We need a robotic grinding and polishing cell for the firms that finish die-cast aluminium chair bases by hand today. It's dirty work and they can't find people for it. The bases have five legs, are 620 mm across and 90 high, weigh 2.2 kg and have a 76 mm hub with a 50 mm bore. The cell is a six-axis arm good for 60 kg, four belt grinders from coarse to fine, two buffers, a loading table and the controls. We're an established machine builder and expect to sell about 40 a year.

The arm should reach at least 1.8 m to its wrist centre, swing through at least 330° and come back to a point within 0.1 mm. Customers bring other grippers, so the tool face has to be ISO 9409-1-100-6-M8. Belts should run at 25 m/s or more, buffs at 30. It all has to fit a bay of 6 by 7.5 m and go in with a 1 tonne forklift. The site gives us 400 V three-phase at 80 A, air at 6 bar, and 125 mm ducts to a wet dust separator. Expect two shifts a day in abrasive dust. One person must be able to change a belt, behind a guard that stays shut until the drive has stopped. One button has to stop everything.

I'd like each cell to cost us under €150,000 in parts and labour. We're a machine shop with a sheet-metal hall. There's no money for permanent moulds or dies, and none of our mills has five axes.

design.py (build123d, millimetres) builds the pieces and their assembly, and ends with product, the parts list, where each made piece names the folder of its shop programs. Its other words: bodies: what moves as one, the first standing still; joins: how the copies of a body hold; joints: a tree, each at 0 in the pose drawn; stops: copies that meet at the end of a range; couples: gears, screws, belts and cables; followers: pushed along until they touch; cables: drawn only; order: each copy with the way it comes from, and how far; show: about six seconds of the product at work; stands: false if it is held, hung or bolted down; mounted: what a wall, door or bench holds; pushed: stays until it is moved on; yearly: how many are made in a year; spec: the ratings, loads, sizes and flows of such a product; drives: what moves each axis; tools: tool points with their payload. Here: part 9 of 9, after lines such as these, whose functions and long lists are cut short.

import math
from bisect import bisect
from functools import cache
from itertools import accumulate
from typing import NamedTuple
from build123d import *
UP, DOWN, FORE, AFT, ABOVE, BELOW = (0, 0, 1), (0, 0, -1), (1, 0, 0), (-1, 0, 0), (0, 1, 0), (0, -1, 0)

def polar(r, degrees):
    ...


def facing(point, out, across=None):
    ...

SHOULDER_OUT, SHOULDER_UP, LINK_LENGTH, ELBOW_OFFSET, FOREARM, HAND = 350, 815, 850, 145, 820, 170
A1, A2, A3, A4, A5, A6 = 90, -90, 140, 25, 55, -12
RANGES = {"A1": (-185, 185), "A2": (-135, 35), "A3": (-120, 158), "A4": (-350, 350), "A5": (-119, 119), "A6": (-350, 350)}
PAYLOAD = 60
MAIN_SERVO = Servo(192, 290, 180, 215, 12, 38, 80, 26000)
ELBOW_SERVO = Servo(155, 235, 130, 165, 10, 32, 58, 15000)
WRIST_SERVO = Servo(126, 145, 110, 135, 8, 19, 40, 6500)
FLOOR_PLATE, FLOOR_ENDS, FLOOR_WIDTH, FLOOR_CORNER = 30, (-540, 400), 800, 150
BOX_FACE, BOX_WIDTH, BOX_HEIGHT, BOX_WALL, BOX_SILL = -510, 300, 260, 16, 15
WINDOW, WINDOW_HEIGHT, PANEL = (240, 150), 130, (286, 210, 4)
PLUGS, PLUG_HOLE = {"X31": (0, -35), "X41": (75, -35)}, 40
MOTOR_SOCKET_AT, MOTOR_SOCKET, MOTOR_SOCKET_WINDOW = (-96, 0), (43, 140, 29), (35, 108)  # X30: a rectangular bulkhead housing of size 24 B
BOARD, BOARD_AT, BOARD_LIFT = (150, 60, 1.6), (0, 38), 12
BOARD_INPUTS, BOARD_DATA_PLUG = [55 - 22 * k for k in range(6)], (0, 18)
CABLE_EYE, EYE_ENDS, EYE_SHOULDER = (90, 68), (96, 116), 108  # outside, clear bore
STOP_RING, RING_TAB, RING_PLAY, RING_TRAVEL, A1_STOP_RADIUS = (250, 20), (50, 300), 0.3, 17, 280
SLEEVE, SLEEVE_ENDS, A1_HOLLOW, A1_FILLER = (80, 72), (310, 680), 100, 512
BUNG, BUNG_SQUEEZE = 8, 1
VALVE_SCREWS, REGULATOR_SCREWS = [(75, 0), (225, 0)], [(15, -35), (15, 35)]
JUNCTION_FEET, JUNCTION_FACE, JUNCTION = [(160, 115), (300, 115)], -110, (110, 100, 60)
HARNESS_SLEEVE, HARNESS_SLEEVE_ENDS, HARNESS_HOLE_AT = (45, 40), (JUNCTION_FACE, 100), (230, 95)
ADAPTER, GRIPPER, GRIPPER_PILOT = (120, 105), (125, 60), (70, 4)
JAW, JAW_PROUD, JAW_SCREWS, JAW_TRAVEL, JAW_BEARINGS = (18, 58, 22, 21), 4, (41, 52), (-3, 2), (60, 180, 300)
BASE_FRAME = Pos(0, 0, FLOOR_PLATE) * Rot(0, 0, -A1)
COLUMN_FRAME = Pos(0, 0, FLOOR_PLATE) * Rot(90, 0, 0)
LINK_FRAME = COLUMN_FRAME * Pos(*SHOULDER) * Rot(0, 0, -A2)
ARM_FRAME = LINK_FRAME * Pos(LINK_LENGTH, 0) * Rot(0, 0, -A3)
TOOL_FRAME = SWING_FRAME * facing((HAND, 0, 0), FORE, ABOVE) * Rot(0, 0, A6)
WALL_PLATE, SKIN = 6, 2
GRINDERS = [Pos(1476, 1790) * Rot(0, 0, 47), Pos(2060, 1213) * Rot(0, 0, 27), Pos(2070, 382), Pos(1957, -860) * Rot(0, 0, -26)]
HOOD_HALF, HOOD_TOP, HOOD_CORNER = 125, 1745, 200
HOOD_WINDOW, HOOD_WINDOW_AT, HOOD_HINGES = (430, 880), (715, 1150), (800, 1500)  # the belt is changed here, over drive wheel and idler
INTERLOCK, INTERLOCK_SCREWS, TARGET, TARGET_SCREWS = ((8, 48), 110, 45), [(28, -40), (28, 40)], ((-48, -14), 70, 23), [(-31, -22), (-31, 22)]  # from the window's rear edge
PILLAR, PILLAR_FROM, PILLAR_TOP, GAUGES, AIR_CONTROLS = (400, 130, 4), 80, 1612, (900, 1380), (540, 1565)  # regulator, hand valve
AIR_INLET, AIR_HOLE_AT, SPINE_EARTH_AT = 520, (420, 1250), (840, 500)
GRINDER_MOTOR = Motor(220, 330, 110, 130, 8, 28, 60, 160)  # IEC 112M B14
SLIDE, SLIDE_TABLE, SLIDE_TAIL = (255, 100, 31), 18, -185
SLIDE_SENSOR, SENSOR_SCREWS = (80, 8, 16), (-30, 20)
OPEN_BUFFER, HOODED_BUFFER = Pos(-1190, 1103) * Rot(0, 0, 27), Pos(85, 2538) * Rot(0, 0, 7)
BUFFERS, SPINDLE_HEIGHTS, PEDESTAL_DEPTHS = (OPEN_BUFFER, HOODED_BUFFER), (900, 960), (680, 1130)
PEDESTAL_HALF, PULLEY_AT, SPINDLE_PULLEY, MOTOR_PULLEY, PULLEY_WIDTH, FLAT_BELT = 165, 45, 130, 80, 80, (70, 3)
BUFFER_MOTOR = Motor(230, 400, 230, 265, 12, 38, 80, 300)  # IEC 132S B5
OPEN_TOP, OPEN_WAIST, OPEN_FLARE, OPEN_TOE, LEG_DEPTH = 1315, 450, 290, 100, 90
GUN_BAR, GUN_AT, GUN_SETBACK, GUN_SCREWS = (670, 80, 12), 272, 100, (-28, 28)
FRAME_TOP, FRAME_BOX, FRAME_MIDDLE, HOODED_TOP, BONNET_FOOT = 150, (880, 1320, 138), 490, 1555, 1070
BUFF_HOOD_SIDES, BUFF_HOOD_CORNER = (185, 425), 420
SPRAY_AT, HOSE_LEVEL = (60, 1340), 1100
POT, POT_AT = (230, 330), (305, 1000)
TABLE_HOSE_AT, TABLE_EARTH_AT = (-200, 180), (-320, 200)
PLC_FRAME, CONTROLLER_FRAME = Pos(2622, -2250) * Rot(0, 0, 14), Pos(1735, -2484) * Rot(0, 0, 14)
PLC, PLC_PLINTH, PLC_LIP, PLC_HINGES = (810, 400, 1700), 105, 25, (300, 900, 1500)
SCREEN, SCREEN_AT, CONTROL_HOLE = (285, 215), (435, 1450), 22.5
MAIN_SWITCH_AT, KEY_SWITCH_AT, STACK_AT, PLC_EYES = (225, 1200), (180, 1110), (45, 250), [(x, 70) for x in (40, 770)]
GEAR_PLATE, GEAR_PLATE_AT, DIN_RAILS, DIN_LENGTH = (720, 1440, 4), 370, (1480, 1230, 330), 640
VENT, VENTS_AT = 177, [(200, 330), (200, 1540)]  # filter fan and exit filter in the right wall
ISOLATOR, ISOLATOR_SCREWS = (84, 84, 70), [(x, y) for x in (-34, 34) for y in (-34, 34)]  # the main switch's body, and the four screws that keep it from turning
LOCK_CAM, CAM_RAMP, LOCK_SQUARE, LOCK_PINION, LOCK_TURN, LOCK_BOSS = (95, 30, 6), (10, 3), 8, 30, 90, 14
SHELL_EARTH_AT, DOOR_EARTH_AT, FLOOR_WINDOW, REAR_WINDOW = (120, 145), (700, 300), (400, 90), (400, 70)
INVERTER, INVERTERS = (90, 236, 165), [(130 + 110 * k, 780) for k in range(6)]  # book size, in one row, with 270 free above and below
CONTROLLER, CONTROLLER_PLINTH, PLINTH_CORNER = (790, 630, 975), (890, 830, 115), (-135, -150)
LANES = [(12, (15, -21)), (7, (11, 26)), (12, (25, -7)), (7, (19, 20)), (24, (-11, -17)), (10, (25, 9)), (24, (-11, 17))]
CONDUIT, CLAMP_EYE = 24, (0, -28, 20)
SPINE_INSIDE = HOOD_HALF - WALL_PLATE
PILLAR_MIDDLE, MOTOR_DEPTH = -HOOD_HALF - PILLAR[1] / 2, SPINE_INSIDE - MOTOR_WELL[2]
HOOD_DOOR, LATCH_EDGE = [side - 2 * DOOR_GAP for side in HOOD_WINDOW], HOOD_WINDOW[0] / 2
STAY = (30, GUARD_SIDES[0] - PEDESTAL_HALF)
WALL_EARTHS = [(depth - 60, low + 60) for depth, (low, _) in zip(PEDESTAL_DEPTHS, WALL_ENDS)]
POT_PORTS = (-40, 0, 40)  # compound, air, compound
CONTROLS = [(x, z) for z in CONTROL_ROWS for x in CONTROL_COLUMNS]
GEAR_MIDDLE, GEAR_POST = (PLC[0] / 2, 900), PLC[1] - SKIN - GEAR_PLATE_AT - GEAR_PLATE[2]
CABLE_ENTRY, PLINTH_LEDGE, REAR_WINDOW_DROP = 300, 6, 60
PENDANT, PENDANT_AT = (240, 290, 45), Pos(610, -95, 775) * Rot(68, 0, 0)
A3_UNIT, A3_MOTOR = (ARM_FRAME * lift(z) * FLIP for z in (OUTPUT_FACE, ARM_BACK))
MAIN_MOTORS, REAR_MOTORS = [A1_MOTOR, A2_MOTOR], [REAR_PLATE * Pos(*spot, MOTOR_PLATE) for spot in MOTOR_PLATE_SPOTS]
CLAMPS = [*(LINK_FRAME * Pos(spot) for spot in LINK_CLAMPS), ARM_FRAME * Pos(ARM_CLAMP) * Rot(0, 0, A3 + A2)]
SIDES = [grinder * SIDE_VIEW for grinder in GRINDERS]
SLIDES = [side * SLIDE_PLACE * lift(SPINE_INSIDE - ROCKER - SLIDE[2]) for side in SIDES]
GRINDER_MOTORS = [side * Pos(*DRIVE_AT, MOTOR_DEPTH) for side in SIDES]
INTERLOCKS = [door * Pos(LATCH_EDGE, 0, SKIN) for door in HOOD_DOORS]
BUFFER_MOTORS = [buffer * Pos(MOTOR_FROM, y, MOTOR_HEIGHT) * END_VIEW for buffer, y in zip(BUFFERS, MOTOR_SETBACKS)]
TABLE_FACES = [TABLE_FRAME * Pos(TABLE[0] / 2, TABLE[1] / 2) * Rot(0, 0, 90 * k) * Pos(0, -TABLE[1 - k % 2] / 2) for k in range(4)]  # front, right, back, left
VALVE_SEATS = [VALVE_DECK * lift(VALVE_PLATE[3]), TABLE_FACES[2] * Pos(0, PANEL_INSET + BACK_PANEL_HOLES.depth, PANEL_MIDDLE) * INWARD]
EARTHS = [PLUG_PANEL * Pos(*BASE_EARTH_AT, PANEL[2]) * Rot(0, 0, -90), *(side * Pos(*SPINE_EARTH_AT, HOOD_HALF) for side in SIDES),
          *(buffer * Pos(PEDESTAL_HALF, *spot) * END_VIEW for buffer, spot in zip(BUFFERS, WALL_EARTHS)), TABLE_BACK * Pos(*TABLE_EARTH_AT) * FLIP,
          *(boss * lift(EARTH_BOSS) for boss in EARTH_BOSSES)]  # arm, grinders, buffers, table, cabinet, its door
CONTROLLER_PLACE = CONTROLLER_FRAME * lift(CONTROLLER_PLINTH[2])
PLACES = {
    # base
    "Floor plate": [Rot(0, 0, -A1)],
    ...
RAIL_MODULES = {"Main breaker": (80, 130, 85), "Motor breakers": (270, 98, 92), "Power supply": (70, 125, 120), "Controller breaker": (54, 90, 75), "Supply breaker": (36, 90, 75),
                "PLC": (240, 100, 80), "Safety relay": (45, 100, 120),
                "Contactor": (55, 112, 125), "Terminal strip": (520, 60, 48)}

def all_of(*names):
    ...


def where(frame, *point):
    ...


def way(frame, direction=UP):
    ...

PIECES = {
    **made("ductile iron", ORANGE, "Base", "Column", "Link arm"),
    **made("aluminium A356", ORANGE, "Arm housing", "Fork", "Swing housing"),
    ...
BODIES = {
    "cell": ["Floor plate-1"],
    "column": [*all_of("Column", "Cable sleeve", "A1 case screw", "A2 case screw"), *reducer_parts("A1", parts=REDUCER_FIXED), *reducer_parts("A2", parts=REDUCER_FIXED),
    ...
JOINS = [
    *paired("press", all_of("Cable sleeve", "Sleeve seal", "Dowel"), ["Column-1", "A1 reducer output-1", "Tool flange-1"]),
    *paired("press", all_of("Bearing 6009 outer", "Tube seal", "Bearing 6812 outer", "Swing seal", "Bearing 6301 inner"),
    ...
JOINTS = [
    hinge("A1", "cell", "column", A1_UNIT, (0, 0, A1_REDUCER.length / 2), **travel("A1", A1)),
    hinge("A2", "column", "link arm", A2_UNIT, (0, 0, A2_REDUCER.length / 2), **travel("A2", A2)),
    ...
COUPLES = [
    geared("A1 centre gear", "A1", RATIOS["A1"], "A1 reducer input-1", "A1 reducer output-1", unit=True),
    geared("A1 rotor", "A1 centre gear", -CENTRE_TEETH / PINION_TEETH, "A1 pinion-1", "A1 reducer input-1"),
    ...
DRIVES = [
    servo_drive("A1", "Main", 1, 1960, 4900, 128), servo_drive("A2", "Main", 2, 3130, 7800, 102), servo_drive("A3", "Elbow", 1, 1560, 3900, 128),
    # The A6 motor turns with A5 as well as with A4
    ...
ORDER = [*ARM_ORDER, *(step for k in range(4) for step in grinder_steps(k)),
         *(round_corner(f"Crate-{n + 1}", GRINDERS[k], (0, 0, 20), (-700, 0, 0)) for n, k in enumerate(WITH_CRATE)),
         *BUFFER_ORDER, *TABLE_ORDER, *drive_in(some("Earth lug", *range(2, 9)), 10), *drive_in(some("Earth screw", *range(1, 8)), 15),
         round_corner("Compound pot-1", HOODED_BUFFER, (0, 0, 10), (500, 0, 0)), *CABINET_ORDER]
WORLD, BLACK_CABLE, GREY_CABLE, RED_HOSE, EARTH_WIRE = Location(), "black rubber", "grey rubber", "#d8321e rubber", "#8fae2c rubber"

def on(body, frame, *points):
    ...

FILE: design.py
def cable(d, finish, *stretches, bend=3.3):
    """It runs straight from corner to corner, and rounds each with a radius of so many diameters."""
    bodies, corners = zip(*(corner for stretch in stretches for corner in stretch))
    legs = [b - a for a, b in zip(corners, corners[1:])]
    needs = [0, *(bend * d * math.tan(math.radians(a.get_angle(b)) / 2) for a, b in zip(legs, legs[1:])), 0]
    fits = [min(1, leg.length / max(a + b, 1)) for leg, a, b in zip(legs, needs, needs[1:])]
    cuts = [need * min(fits[max(k - 1, 0):k + 1]) for k, need in enumerate(needs)]
    through = []
    for k, leg in enumerate(legs):
        ahead = leg.normalized()
        ends = [(bodies[k], corners[k] + ahead * cuts[k]), (bodies[k + 1], corners[k + 1] - ahead * cuts[k + 1])]
        through += [[body, [round(v, 1) for v in spot], [round(v, 4) for v in ahead]] for body, spot in ends[:1 + (leg.length - cuts[k] - cuts[k + 1] > 2)]]
    return {"d": d, "finish": finish, "through": through}


SOCKET_LEVEL, BOARD_LEVEL = (WINDOW_HEIGHT + z for z in (PLUGS["X31"][1], BOARD_AT[1]))
SOCKET_REAR, SOCKET_FRONT, BOARD_FACE = BOX_FACE - PANEL[2] + 22, BOX_FACE - PANEL[2] - 14, BOX_FACE + BOARD_LIFT + BOARD[2]
X30, X31, X41 = (-u for u, _ in (MOTOR_SOCKET_AT, *PLUGS.values()))
DATA_LEVEL, TRUNK_INPUT = BOARD_LEVEL - BOARD_DATA_PLUG[1], 3
ROW, ROW_AT, ROW_LEVEL = (87, -119, 62, -66, 17, -55, -17), -125, 20  # the lanes lie side by side on their way to the eye
# Each lane's arch in the column: the level of its crown, x and z where it turns down, and z where it turns into the window
ARCHES = [(725, 105, 5, -40), (710, 50, 15, -35), (720, 95, 45, -65), (705, 60, 60, -35), (760, 135, -15, 45), (740, 115, 25, 75), (765, 175, 10, 75)]


def up_the_column(start, n, window, drop_at=-380):
    """The n-th lane: from the plug panel down to the floor of the base, up through eye and sleeve, and in an arch to the column's window."""
    (_, (x, z)), (crown, down_x, down_z, out_z) = LANES[n], ARCHES[n]
    return [*on("cell", COLUMN_FRAME, start, (*start[:2], drop_at)),
            *on("cell", BASE_FRAME, (ROW_AT, ROW[n], ROW_LEVEL), (x, -z, ROW_LEVEL), (x, -z, EYE_SHOULDER)),
            *on("column", COLUMN_FRAME, (x, SLEEVE_ENDS[1] - BUNG, z), (x, crown, z), (down_x, crown, down_z), (*window, out_z))]


def servo_socket(servo, resolver, toward):
    return servo.flange / 4 + 12 * toward, servo.flange / 6 * (1 if resolver else -1), servo.length + 8


def main_servo_cable(k, resolver):
    start = (-BOARD_INPUTS[k], BOARD_LEVEL, BOARD_FACE) if resolver else (X30 + 7 - 14 * k, SOCKET_LEVEL - 12, SOCKET_REAR)
    n = 2 * k + resolver
    window = ((152, 612), (165, 598), (185, 600), (200, 612))[n]
    socket = (COLUMN_FRAME.inverse() * MAIN_MOTORS[k] * Pos(servo_socket(MAIN_SERVO, resolver, 1 - 2 * k))).position
    return cable(LANES[n][0], GREY_CABLE, up_the_column(start, n, window, drop_at=-440),
                 on("column", COLUMN_FRAME, (*window, socket.Z), (window[0], socket.Y, socket.Z), socket))

def harness(n, start, window, across):
    """To the junction box: round A2 on its axis, inside the link arm, and in a loop over A3."""
    loop, (x, y) = 385 - across, HARNESS_HOLE_AT
    return cable(LANES[n][0], BLACK_CABLE, up_the_column(start, n, window), on("column", COLUMN_FRAME, (*window, loop), (SHOULDER_OUT - 8 - across, SHOULDER_UP, loop)),
                 on("link arm", LINK_FRAME, (0, 8 - across, 232), (LINK_LENGTH - 40, 8 - across, 232), (LINK_LENGTH - 28 - across, -across, loop + 8)),
                 on("forearm", ARM_FRAME, (115, 90 - across, loop + 8), (x + 6 - across, y, loop + 8), (x + 6 - across, y, JUNCTION_FACE)))


def resolver_tail(k):
    """The trunk fans out in front of the board, one tail to each input."""
    x, trunk_x = -BOARD_INPUTS[k], -BOARD_INPUTS[TRUNK_INPUT]
    return cable(5, BLACK_CABLE, on("cell", COLUMN_FRAME, (x, BOARD_LEVEL, BOARD_FACE), (x, BOARD_LEVEL, BOARD_FACE + 25), (trunk_x, BOARD_LEVEL, BOARD_FACE + 70), (trunk_x, BOARD_LEVEL, BOARD_FACE + 85)))


def wrist_servo_cable(n):
    end = servo_socket(WRIST_SERVO, n % 2, 1)
    turn = (ARM_FRAME.inverse() * REAR_MOTORS[n // 2] * Pos(end[0] + 36 + 12 * (n % 4), *end[1:])).position
    lane, side = 92 + 12 * n, JUNCTION_FACE - 38
    return cable(7 if n % 2 else 10, GREY_CABLE, on("forearm", ARM_FRAME, (JUNCTION_FEET[0][0] + 15, lane, side), (-100, lane, side), (turn.X, turn.Y, side), turn),
                 on("forearm", REAR_MOTORS[n // 2], end))


def elbow_servo_cable(resolver):
    x, y, z = (ARM_FRAME.inverse() * A3_MOTOR * Pos(servo_socket(ELBOW_SERVO, resolver, 1))).position
    return cable(7 if resolver else 10, GREY_CABLE, on("forearm", ARM_FRAME, (200, 110 - y, JUNCTION_FACE - JUNCTION[2]), (200, 110 - y, z), (110, y, z), (x, y, z)))


COIL, COIL_TURNS, COIL_LINKS = 26, 12, ("forearm", "fork", "swing")


def gripper_line(k):
    """One of three spiral lines that are wound into each other, from the valve island over the wrist to the gripper."""
    rear, front = (ARM_FRAME * Pos(420, 268, -5)).position, (TOOL_FRAME * Rot(0, 0, -A6) * Pos(135, 0, 0)).position
    axis, rise, steps = facing(rear, front - rear), (front - rear).length / (4 * COIL_TURNS), range(4 * COIL_TURNS + 1)
    coil = [[COIL_LINKS[n * len(COIL_LINKS) // len(steps)], where(axis, *polar(COIL, 120 * k + 90 * n), rise * n),
             way(axis, Vector(*polar(COIL * math.pi / 2, 120 * k + 90 * n + 90), rise).normalized())] for n in steps]
    port, side = (VALVE_SCREWS[1][0] - 10, 250, 12 * k - 30), 12 * k - 12
    return {"d": 8, "finish": RED_HOSE, "through": [["forearm", where(ARM_FRAME, *port), way(ARM_FRAME, FORE)], ["forearm", where(ARM_FRAME, 330, 262, port[2]), way(ARM_FRAME, FORE)], *coil,
                                                    ["hand", where(TOOL_FRAME, 125, side, 85), way(TOOL_FRAME)], ["hand", where(TOOL_FRAME, 60, side, ADAPTER[1] + 30), way(TOOL_FRAME, AFT)]]}


# The conduit hangs in a loop of 770 between the clamps at the elbow, which stand up to 595 apart as A3 turns.
ELBOW_LOOP = [(95, 0, 0), (95, -35, 155), (-85, -50, 155), (-85, -110, -65)]
ARM_CABLES = [
    *(main_servo_cable(k, resolver) for k in range(2) for resolver in range(2)),
    cable(8, GREY_CABLE, on("cell", COLUMN_FRAME, (X31, SOCKET_LEVEL, SOCKET_REAR), (X31, SOCKET_LEVEL, -440), (X31, DATA_LEVEL, -440), (X31, DATA_LEVEL, BOARD_FACE))),
    harness(4, (X30, SOCKET_LEVEL + 6, SOCKET_REAR), (162, 640), 0), harness(5, (-BOARD_INPUTS[TRUNK_INPUT], BOARD_LEVEL, BOARD_FACE), (182, 652), 18),
    *(resolver_tail(k) for k in range(2, len(BOARD_INPUTS)) if k != TRUNK_INPUT),
    cable(8, BLACK_CABLE, on("cell", PLACES["Air port"][0], (0, 0, -22), (0, 0, -70)), on("cell", COLUMN_FRAME, (X41, SOCKET_LEVEL, -390))),  # into the conduit
    *(wrist_servo_cable(n) for n in range(6)), elbow_servo_cable(0), elbow_servo_cable(1),
    cable(CONDUIT, BLACK_CABLE, up_the_column((X41, SOCKET_LEVEL, SOCKET_REAR), 6, (192, 612)), on("column", COLUMN_FRAME, (192, 612, 325), (290, 770, 325)),
          on("link arm", CLAMPS[0] * Pos(CLAMP_EYE), (-70, 0, 0), (70, 0, 0)), on("link arm", CLAMPS[1] * Pos(CLAMP_EYE), (-70, 0, 0), *ELBOW_LOOP),
          on("forearm", CLAMPS[2] * Pos(CLAMP_EYE), (-120, 0, 0), (115, 0, 0)), on("forearm", ARM_FRAME, (345, 275, 40), (VALVE_SCREWS[1][0] - 10, 250, 30))),
    *(gripper_line(k) for k in range(3)),
]


def behind(frame, x, y, d):
    """From the floor up to a cabinet's rear face."""
    return on("cell", frame, (x, y + 260, d / 2 - frame.position.Z), (x, y + 130, 150), (x, y, 150))


def floor_run(k, d):
    """From the foot of the arm, past the table, to the controls."""
    spots = [(720, 760), (830, -420), (1120, -900), (1460, -1230), (1780, -1420)]
    return on("cell", WORLD, *((x + 26 * k, y + 12 * k, d / 2) for x, y in spots))


def from_socket(x, k, d):
    return on("cell", WORLD, (x, -SOCKET_FRONT, FLOOR_PLATE + SOCKET_LEVEL), (x, 680 + 30 * k, FLOOR_PLATE + SOCKET_LEVEL), (x + 220, 860 + 30 * k, d / 2))


TRUNK = [(3330, -1400), (3450, 400), (3300, 1900), (2380, 2900), (800, 4000), (-700, 3850)]  # behind the stations
TERMINALS, TERMINAL_PITCH = GEAR_MIDDLE[0] - 170, 30
GEAR_FACE_Y = GEAR_PLATE_AT - 20


def trunk(lane, stops, d):
    return on("cell", WORLD, *((x + 18 * lane * (y < 3000), y + 18 * lane * (y > 1000), d / 2) for x, y in TRUNK[:stops]))


def out_of_cabinet(k, d, lands=(70, 190)):
    x = TERMINALS + TERMINAL_PITCH * k
    return on("cell", PLC_FRAME, (x, GEAR_FACE_Y, DIN_RAILS[2] - 30), (x, GEAR_FACE_Y, 250), (x, CABLE_ENTRY, 170), (x, CABLE_ENTRY, 40), (x, PLC[1] + lands[0], 40), (x, PLC[1] + lands[1], d / 2))


def round_the_skid(k, d):
    """Out of the cabinet, and toward the arm between it and the last grinder's foot."""
    return [*out_of_cabinet(k, d, (15, 90 + 10 * k)), *on("cell", WORLD, (2620, -1700 + 16 * k, d / 2))]


def motor_cable(k, frame, motor):
    box = motor.body / 2 + 10
    return cable(14, BLACK_CABLE, out_of_cabinet(6 + k, 14), trunk(k, k + 1, 14), on("cell", frame, (480, 7 - frame.position.Z, 125), (290, 7 - frame.position.Z, 125), (290, box, 125), (50, box, 125)))


RISER, STEM_END = PILLAR_FROM + 110, PILLAR_FROM + 45


def in_pillar(k, *points):
    return on("cell", GRINDERS[k], *((x, PILLAR_MIDDLE, z) for x, z in points))


def slide_hoses(k):
    """By the regulator and the hand valve to the slide; a gauge is teed in after each."""
    (x, z), (low, high) = AIR_HOLE_AT, AIR_CONTROLS
    return [cable(8, BLACK_CABLE, trunk(-1, 4 - k, 8)[-1:], in_pillar(k, (1250, 4), (1090, 4), (1090, AIR_INLET), (300, AIR_INLET), (RISER, low - 5), (STEM_END, low - 5))),
            cable(8, BLACK_CABLE, in_pillar(k, (STEM_END, low + 5), (RISER, low + 5), (RISER, high - 5), (STEM_END, high - 5))),
            cable(8, BLACK_CABLE, in_pillar(k, (STEM_END, high + 5), (x, high + 5), (x, z)), on("cell", GRINDERS[k], (x, -100, z)), on("cell", SLIDES[k], (SLIDE_TAIL - 40, 0, 20), (SLIDE_TAIL, 0, 20))),
            *(cable(4, BLACK_CABLE, in_pillar(k, (tee, level + 40), (PILLAR_FROM + 50, level), (PILLAR_FROM + 10, level))) for tee, level in zip((RISER, x), GAUGES))]


SIGNAL_LANE, SIGNAL_ASIDE = -3, 7.5


def grinder_signals(k):
    """From the door's interlock and the slide's sensor along the spine, and through the pillar beside the hose."""
    (x, z), wall, sensor = AIR_HOLE_AT, SPINE_INSIDE - 14, (-SLIDE[1] / 2 - SLIDE_SENSOR[1] / 2, SLIDE[2] / 2)
    stem, (rear, level) = sum(INTERLOCK[0]) / 2, HOOD_WINDOW_AT
    starts = [[*on("cell", INTERLOCKS[k], (stem, -INTERLOCK[1] / 2, 22), (stem, -90, 22)), *on("cell", SIDES[k], (rear + LATCH_EDGE + stem, level - 90, wall), (x + 50, level - 50, wall))],
              on("cell", SLIDES[k], (-SLIDE_SENSOR[0] / 2, *sensor), (SLIDE_TAIL - 60, *sensor))]
    return [cable(5, GREY_CABLE, start, on("cell", SIDES[k], (x + aside, z - 50, 70), (x + aside, z - 3, 70), (x + aside, z - 3, -PILLAR_MIDDLE - aside - 20)),
                  on("cell", GRINDERS[k], *((u, PILLAR_MIDDLE + aside, v) for u, v in ((x + aside, AIR_INLET), (1090, AIR_INLET), (1090, 3), (1250, 3)))), trunk(SIGNAL_LANE, 4 - k, 5)[-1:])
            for start, aside in zip(starts, (-SIGNAL_ASIDE, SIGNAL_ASIDE))]


def earth_wire(lug, *stretches):
    return cable(6, EARTH_WIRE, *stretches, on("cabinet door" if lug is EARTHS[-1] else "cell", lug, (52, 0, 4), (26, 0, 4)))


def grinder_earth(k):
    side = -HOOD_HALF - 25
    return earth_wire(EARTHS[k + 1], trunk(-2, 4 - k, 6)[-1:], on("cell", GRINDERS[k], (1250, side, 3), (1110, side, 3), (1110, side, SPINE_EARTH_AT[1])))


def buffer_earth(k):
    x, rear = PEDESTAL_HALF + 12, PEDESTAL_DEPTHS[k] + 90
    return earth_wire(EARTHS[k + 5], trunk(-2, 6 - k, 6)[-1:], on("cell", BUFFERS[k], (x, rear + 200, 3), (x, rear, 3), (x, rear, WALL_EARTHS[k][1])))


def gun_hose(way):
    rear, top = PEDESTAL_DEPTHS[0] + 90, OPEN_TOP + 455
    return cable(12, BLACK_CABLE, trunk(-1, 6, 12)[-1:], on("cell", OPEN_BUFFER, (-20 * way, rear + 300, 6), (-20 * way, rear, 6), (-20 * way, rear, OPEN_TOP + 12), (-40 * way, GUN_SETBACK + 40, OPEN_TOP + 12),
                                                          (12 * way, GUN_SETBACK + 8 * way, top - 300), (-8 * way, GUN_SETBACK + 8 * way, top - 110), (130 * way, GUN_SETBACK - 45, top + 50),
                                                          ((GUN_AT - 26) * way, GUN_SETBACK - 45, top)), bend=9)


def into_hood(way, apart, level):
    """Up the pedestal's rear, through the bonnet, and into one of the hoods."""
    return (apart * way, PEDESTAL_DEPTHS[1] + 70, level), (apart * way, 700, level), (120 * way, SPRAY_AT[0], level), (228 * way, SPRAY_AT[0], level)


SPRAY_LINE, POT_TOP = BUFF_HOOD_SIDES[0] + SKIN + STAY[1] + 42, FRAME_TOP + POT[1] + 25


def spray_hose(way):
    (y, z), rear = SPRAY_AT, PEDESTAL_DEPTHS[1] + 70
    return cable(10, RED_HOSE, trunk(-1, 5, 10)[-1:], on("cell", HOODED_BUFFER, (6 * way, rear + 150, 5), (6 * way, rear, 5), *into_hood(way, 6, HOSE_LEVEL + 4),
                                                        (205 * way, y - 35, z + 130), (SPRAY_LINE * way, y, z + 150), (SPRAY_LINE * way, y, z + 65)))


def from_pot(port, level):
    x, y = POT_AT[0] + POT_PORTS[port], POT_AT[1] + 40
    return (x, y, POT_TOP), (x, y, level), (x, PEDESTAL_DEPTHS[1] + 50 + 20 * port, level)


def compound_hose(way):
    (y, z), level = SPRAY_AT, POT_TOP + 60 + 10 * way
    rise, *rest = into_hood(way, 5, HOSE_LEVEL - 6)
    return cable(8, RED_HOSE, on("cell", HOODED_BUFFER, *from_pot(1 + way, level), (rise[0], rise[1] - 20, level), (rise[0], rise[1] - 20, rise[2]), *rest,
                                 (205 * way, y + 45, z - 60), (SPRAY_LINE * way, y + 70, z), (SPRAY_LINE * way, y + 26, z)))


def table_line(k, d, *inside):
    x, y = (middle + aside for middle, aside in zip(TABLE_HOSE_AT, polar(13, 90 * k)))
    return [*on("cell", VALVE_SEATS[1], *inside, (x, y, 70 + 10 * k), (x, y, -90 - 15 * k)),
            *on("cell", TABLE_FACES[2], (TABLE_HOSE_AT[0] - 60, -130 - 15 * k, d / 2))]


FLOOR_CABLES = [
    *(cable(d, BLACK_CABLE, from_socket(x, k, d), floor_run(k, d), behind(CONTROLLER_PLACE, 200 + 80 * k, CONTROLLER[1], d), bend=6) for k, (x, d) in enumerate(((X30, 26), (X31, 12)))),
    cable(16, BLACK_CABLE, from_socket(X41, 2, 16), floor_run(2, 16), on("cell", WORLD, (2350, -1500, 8)), round_the_skid(0, 16)[::-1]),
    cable(10, BLACK_CABLE, table_line(0, 10, (150, 45, 14), (150, 150, 14)), floor_run(3, 10)[1:], on("cell", WORLD, (2350, -1470, 5)), round_the_skid(1, 10)[::-1]),
    cable(16, BLACK_CABLE, table_line(1, 16, (200, 45, 14), (200, 130, 14)), floor_run(4, 16)[1:], on("cell", WORLD, (2600, -1750, 8)), trunk(-1, 6, 16)),  # tube bundle
    cable(12, BLACK_CABLE, table_line(2, 12, (15, -25, 30), (15, -120, 30)), floor_run(-1, 12)[1:], on("cell", WORLD, (2600, -1730, 6), (3200, -1530, 6))),  # from the shop's air
    cable(8, BLACK_CABLE, on("cell", VALVE_SEATS[1], (40, 0, 20), (85, 0, 20))),
    cable(10, BLACK_CABLE, table_line(3, 10, (15, 25, 30), (15, 120, 30)), floor_run(3, 10)[1::-1], on("cell", WORLD, (200, 960, 5)), on("cell", PLACES["Air port"][0], (0, 0, 260), (0, 0, 16))),
    cable(6, EARTH_WIRE, out_of_cabinet(4, 6), trunk(-2, 6, 6)), *(grinder_earth(k) for k in range(4)), *(buffer_earth(k) for k in range(2)),
    earth_wire(EARTHS[7], trunk(-2, 1, 6), on("cell", WORLD, (3000, -1560, 3), (2600, -1715, 3)), floor_run(-1, 6)[:0:-1], on("cell", TABLE_FACES[2], (-240, -110, 3), (-240, -60, 190))),
    earth_wire(EARTHS[0], behind(CONTROLLER_PLACE, 120, CONTROLLER[1], 6)[::-1], floor_run(-1, 6)[::-1], on("cell", WORLD, (260, 820, 3)), on("cell", EARTHS[0], (58, 0, 80))),
    *(cable(d, BLACK_CABLE, round_the_skid(2 + k, d), on("cell", WORLD, (2400, -1560 + 25 * k, d / 2)), behind(CONTROLLER_PLACE, 620 - 60 * k, CONTROLLER[1], d)) for k, d in enumerate((16, 10))),
    cable(30, BLACK_CABLE, out_of_cabinet(5, 30), on("cell", WORLD, (3200, -1500, 15))),  # from the mains, 5 x 25 mm2
    *(motor_cable(k, frame, motor) for k, (frame, motor) in enumerate([*((at, GRINDER_MOTOR) for at in GRINDER_MOTORS[::-1]), *((at, BUFFER_MOTOR) for at in BUFFER_MOTORS[::-1])])),
    *(hose for k in range(4) for hose in slide_hoses(k)), *(hose(way) for hose in (gun_hose, spray_hose, compound_hose) for way in (-1, 1)),
    cable(12, GREY_CABLE, out_of_cabinet(3.5, 12), trunk(SIGNAL_LANE, 1, 12)), *(cable(12, GREY_CABLE, trunk(SIGNAL_LANE, k + 2, 12)[k:]) for k in range(3)),
    *(line for k in range(4) for line in grinder_signals(k)),
    cable(8, BLACK_CABLE, on("cell", HOODED_BUFFER, *from_pot(1, POT_TOP + 40), (POT_AT[0], PEDESTAL_DEPTHS[1] + 70, 4)), trunk(-1, 5, 8)[-1:]),
    cable(9, BLACK_CABLE, on("cell", CONTROLLER_PLACE * PENDANT_AT, (-PENDANT[0] / 2, 60, 20), (-175, 60, 20)),
          on("cell", CONTROLLER_PLACE, (455, -45, 600), (520, -45, 520), (660, -45, 545), (780, -50, 330), (700, -55, 60), (470, -55, 100), (460, -62, 420), (610, -62, 560), (730, -68, 400), (600, -68, 270),
             (500, -75, 400), (610, -75, 555), (690, -80, 420), (605, -60, 210), (605, 50, 210)), bend=14),
]


def terminal(name, side, k=0, along=0):
    """A point on the upper (1) or lower (-1) side of something on a rail, and the way out from it."""
    x, _, z = (PLC_FRAME.inverse() * PLACES[name][k]).position
    return (x + along, GEAR_FACE_Y, z + side * (RAIL_MODULES[name][1] / 2 if name in RAIL_MODULES else INVERTER[1] / 2)), side


def rise_from(end, lane, d):
    (x, y, z), side = end
    return on("cell", PLC_FRAME, (x, y, z), (x, y, z + side * 4 * d), (x, lane, z + side * 4 * d))


def wire(d, finish, lane, start, end):
    return cable(d, finish, rise_from(start, lane, d), rise_from(end, lane, d)[::-1])


def door_loom(start, x, z, reach, lane):
    return cable(6, GREY_CABLE, rise_from(start, lane, 6), on("cell", PLC_FRAME, (PLC[0] - 50, lane, z + 250)), on("cabinet door", PLC_FRAME, (PLC[0] - 70, 75, z), (x, 75, z), (x, reach, z)))


PHASES = (-11, 0, 11)  # the three cores of the main circuit lie side by side


def side_switch(lane, side, level):
    """Along the side wall to the main switch's lower (-1) or upper (1) terminals."""
    return on("cell", PLC_FRAME, (60, lane, level), (60, lane, MAIN_SWITCH_AT[1] + side * ISOLATOR[1] / 2))


def main_cores(aside):
    end, lane = lambda name, side, k=0: terminal(name, side, k, aside), MAIN_SWITCH_AT[0] + 2 * aside
    return [cable(10, BLACK_CABLE, rise_from(terminal("Terminal strip", 1, 0, aside - 240), lane, 10), side_switch(lane, -1, 480)),
            cable(10, BLACK_CABLE, rise_from(end("Main breaker", 1), lane, 10), side_switch(lane, 1, 1560)),
            wire(10, BLACK_CABLE, 170, end("Main breaker", -1), end("Contactor", 1)), wire(10, BLACK_CABLE, 230 + aside, end("Contactor", -1), terminal("Contactor", -1, 1, -aside)),
            wire(10, BLACK_CABLE, 150, end("Contactor", 1, 1), end("Motor breakers", 1))]


CABINET_WIRES = [
    *(core for aside in PHASES for core in main_cores(aside)),
    wire(6, BLACK_CABLE, 220, terminal("Main breaker", -1, 0, -30), terminal("Supply breaker", -1)), wire(6, BLACK_CABLE, 220, terminal("Supply breaker", 1), terminal("Power supply", 1, 0, -20)),
    wire(10, BLACK_CABLE, 200, terminal("Main breaker", -1, 0, 30), terminal("Controller breaker", -1)), wire(10, BLACK_CABLE, 130, terminal("Controller breaker", 1), terminal("Terminal strip", 1, 0, -110)),
    earth_wire(EARTHS[8], on("cell", PLC_FRAME, terminal("Terminal strip", -1, 0, -200)[0], (GEAR_MIDDLE[0] - 200, GEAR_FACE_Y, SHELL_EARTH_AT[1]))),
    earth_wire(EARTHS[9], rise_from(terminal("Terminal strip", 1, 0, 230), 150, 6), on("cell", PLC_FRAME, (PLC[0] - 100, 90, 450)), on("cabinet door", PLC_FRAME, (PLC[0] - 45, 90, DOOR_EARTH_AT[1]))),
    *(wire(8, BLACK_CABLE, 180 - 10 * k, terminal("Motor breakers", -1, 0, 45 * k - 112), terminal("Inverter", 1, k, 30)) for k in range(6)),
    *(wire(8, BLACK_CABLE, 180 - 10 * k, terminal("Inverter", -1, k, 30), terminal("Terminal strip", 1, 0, 10 + TERMINAL_PITCH * k)) for k in range(6)),
    *(wire(5, GREY_CABLE, 115, terminal("PLC", -1, 0, 20 * k - 100), terminal("Inverter", 1, k, -30)) for k in range(6)),
    wire(5, GREY_CABLE, 210, terminal("Power supply", 1), terminal("PLC", 1, 0, 100)), wire(5, GREY_CABLE, 240, terminal("PLC", 1, 0, 70), terminal("Safety relay", 1)),
    *(wire(5, GREY_CABLE, 225 - 10 * k, terminal("Safety relay", -1, 0, 12 * k), terminal("Contactor", -1, k, -22)) for k in range(2)),
    wire(8, GREY_CABLE, 105, terminal("PLC", -1, 0, 60), terminal("Terminal strip", 1, 0, -155)), wire(6, GREY_CABLE, 95, terminal("Safety relay", -1, 0, -12), terminal("Terminal strip", 1, 0, -80)),
    door_loom(terminal("PLC", 1, 0, 40), *SCREEN_AT, 40, 110), *(door_loom(terminal("Safety relay" if k == 4 else "PLC", 1, 0, 12 if k == 4 else 8 * k - 60), *spot, 45, 100) for k, spot in enumerate(CONTROLS)),
    cable(6, GREY_CABLE, rise_from(terminal("Power supply", -1, 0, 22), VENTS_AT[0][0] + 30, 6), on("cell", PLC_FRAME, (PLC[0] - 40, VENTS_AT[0][0] + 30, 1300), (PLC[0] - 40, VENTS_AT[0][0] + 30, VENTS_AT[0][1] + VENT / 2))),
    cable(6, GREY_CABLE, rise_from(terminal("PLC", 1, 0, -100), 200, 6), on("cell", PLC_FRAME, (30, 180, 1400), (30, 180, 1560), (*STACK_AT, 1630), (*STACK_AT, PLC[2] - 15))),
    cable(6, GREY_CABLE, rise_from(terminal("PLC", -1, 0, -115), KEY_SWITCH_AT[0], 6), on("cell", PLC_FRAME, (80, *KEY_SWITCH_AT), (45, *KEY_SWITCH_AT))),
]

CABLES = [*ARM_CABLES, *FLOOR_CABLES, *CABINET_WIRES]


POSES = {"home": (0, 0, 0, 0, 0), "over the nest": (-60.67, -20.2, -5.6, -25, -120.8), "in the nest": (-60.67, -16.86, 0.91, -25, -110.95),
         "before the belt": (20.3, 0.6, -4.1, 2, -5.2), "on the belt": (17.2, 14.2, -15.1, -2.7, -3.8),
         "before the buff": (69.1, 28.1, -31.6, -61.2, -2.5), "on the buff": (76.2, 61.3, -80.8, -61.8, -18.7)}
NEST_ROLL, OPEN, SHUT = -6.7, JAW_TRAVEL[0], 0
PROGRAM = [("over the nest", NEST_ROLL, SHUT, 0.6), ("in the nest", NEST_ROLL, SHUT, 0.25), ("in the nest", NEST_ROLL, OPEN, 0.15), ("in the nest", NEST_ROLL, SHUT, 0.15),
           ("over the nest", NEST_ROLL, SHUT, 0.25), ("before the belt", -120, SHUT, 0.8), ("on the belt", -180, SHUT, 0.3), ("on the belt", 180, SHUT, 1.2),
           ("before the belt", 180, SHUT, 0.3), ("before the buff", 90, SHUT, 0.6), ("on the buff", 90, SHUT, 0.5), ("on the buff", -90, SHUT, 0.6),
           ("before the buff", -90, SHUT, 0.5), ("home", 0, SHUT, 0.7)]  # pose, A6, jaws, seconds
SHOW = [{"move": {**dict(zip(RANGES, (*POSES[pose], roll))), **{f"jaw {k}": jaws for k in (1, 2, 3)}, "grinder 3 drive": 720 * clock, "buffer 2 motor": 720 * clock}, "seconds": seconds}
        for (pose, roll, jaws, seconds), clock in zip(PROGRAM, accumulate(step[-1] for step in PROGRAM))]

product = {
    "name": "Robotic grinding and polishing cell",
    "yearly": 40,
    "pieces": PIECES,
    "bodies": BODIES,
    "joins": JOINS,
    "joints": JOINTS,
    "couples": COUPLES,
    "followers": [{"joint": "A1 stop ring", "between": ["Stop ring-1", "Stop buffer-3"], "pushed": True}],
    "stops": [{"joint": "A1 stop ring", "at": end, "between": ["Stop ring-1", "Base-1"]} for end in (-RING_TRAVEL, RING_TRAVEL)]
             + [{"joint": "lock", "at": end, "between": ["Upper lock rod-1", "Lock case-1"]} for end in (0, LOCK_TURN)],
    "drives": DRIVES,
    "tools": [{"on": "Tool flange-1", "at": where(TOOL_FRAME, 0, 0, 150), "payload_kg": PAYLOAD}],
    "cables": CABLES,
    "order": ORDER,
    "show": SHOW,
    "stands": False,
    # The site brings the anchors, the ducts and the wet dust separator that go on the eight spigots, and the fence.
    # In the box with the cell: a bolt lock for the fence's gate, like the hood doors' but with an escape handle on the inside that draws the bolt without current,
    # and a flow switch for the main duct. Both lie in series with the stop button;
    # the gate's bolt gets current only once all six inverters have reported standstill and both contactors have dropped.
    "mounted": all_of("Floor plate", "Skid", "Skid foot", "Open foot", "Hooded foot", "Anchor lug"),
    "spec": {"grams": 3400000, "volts": 400, "watts": 42000},
}
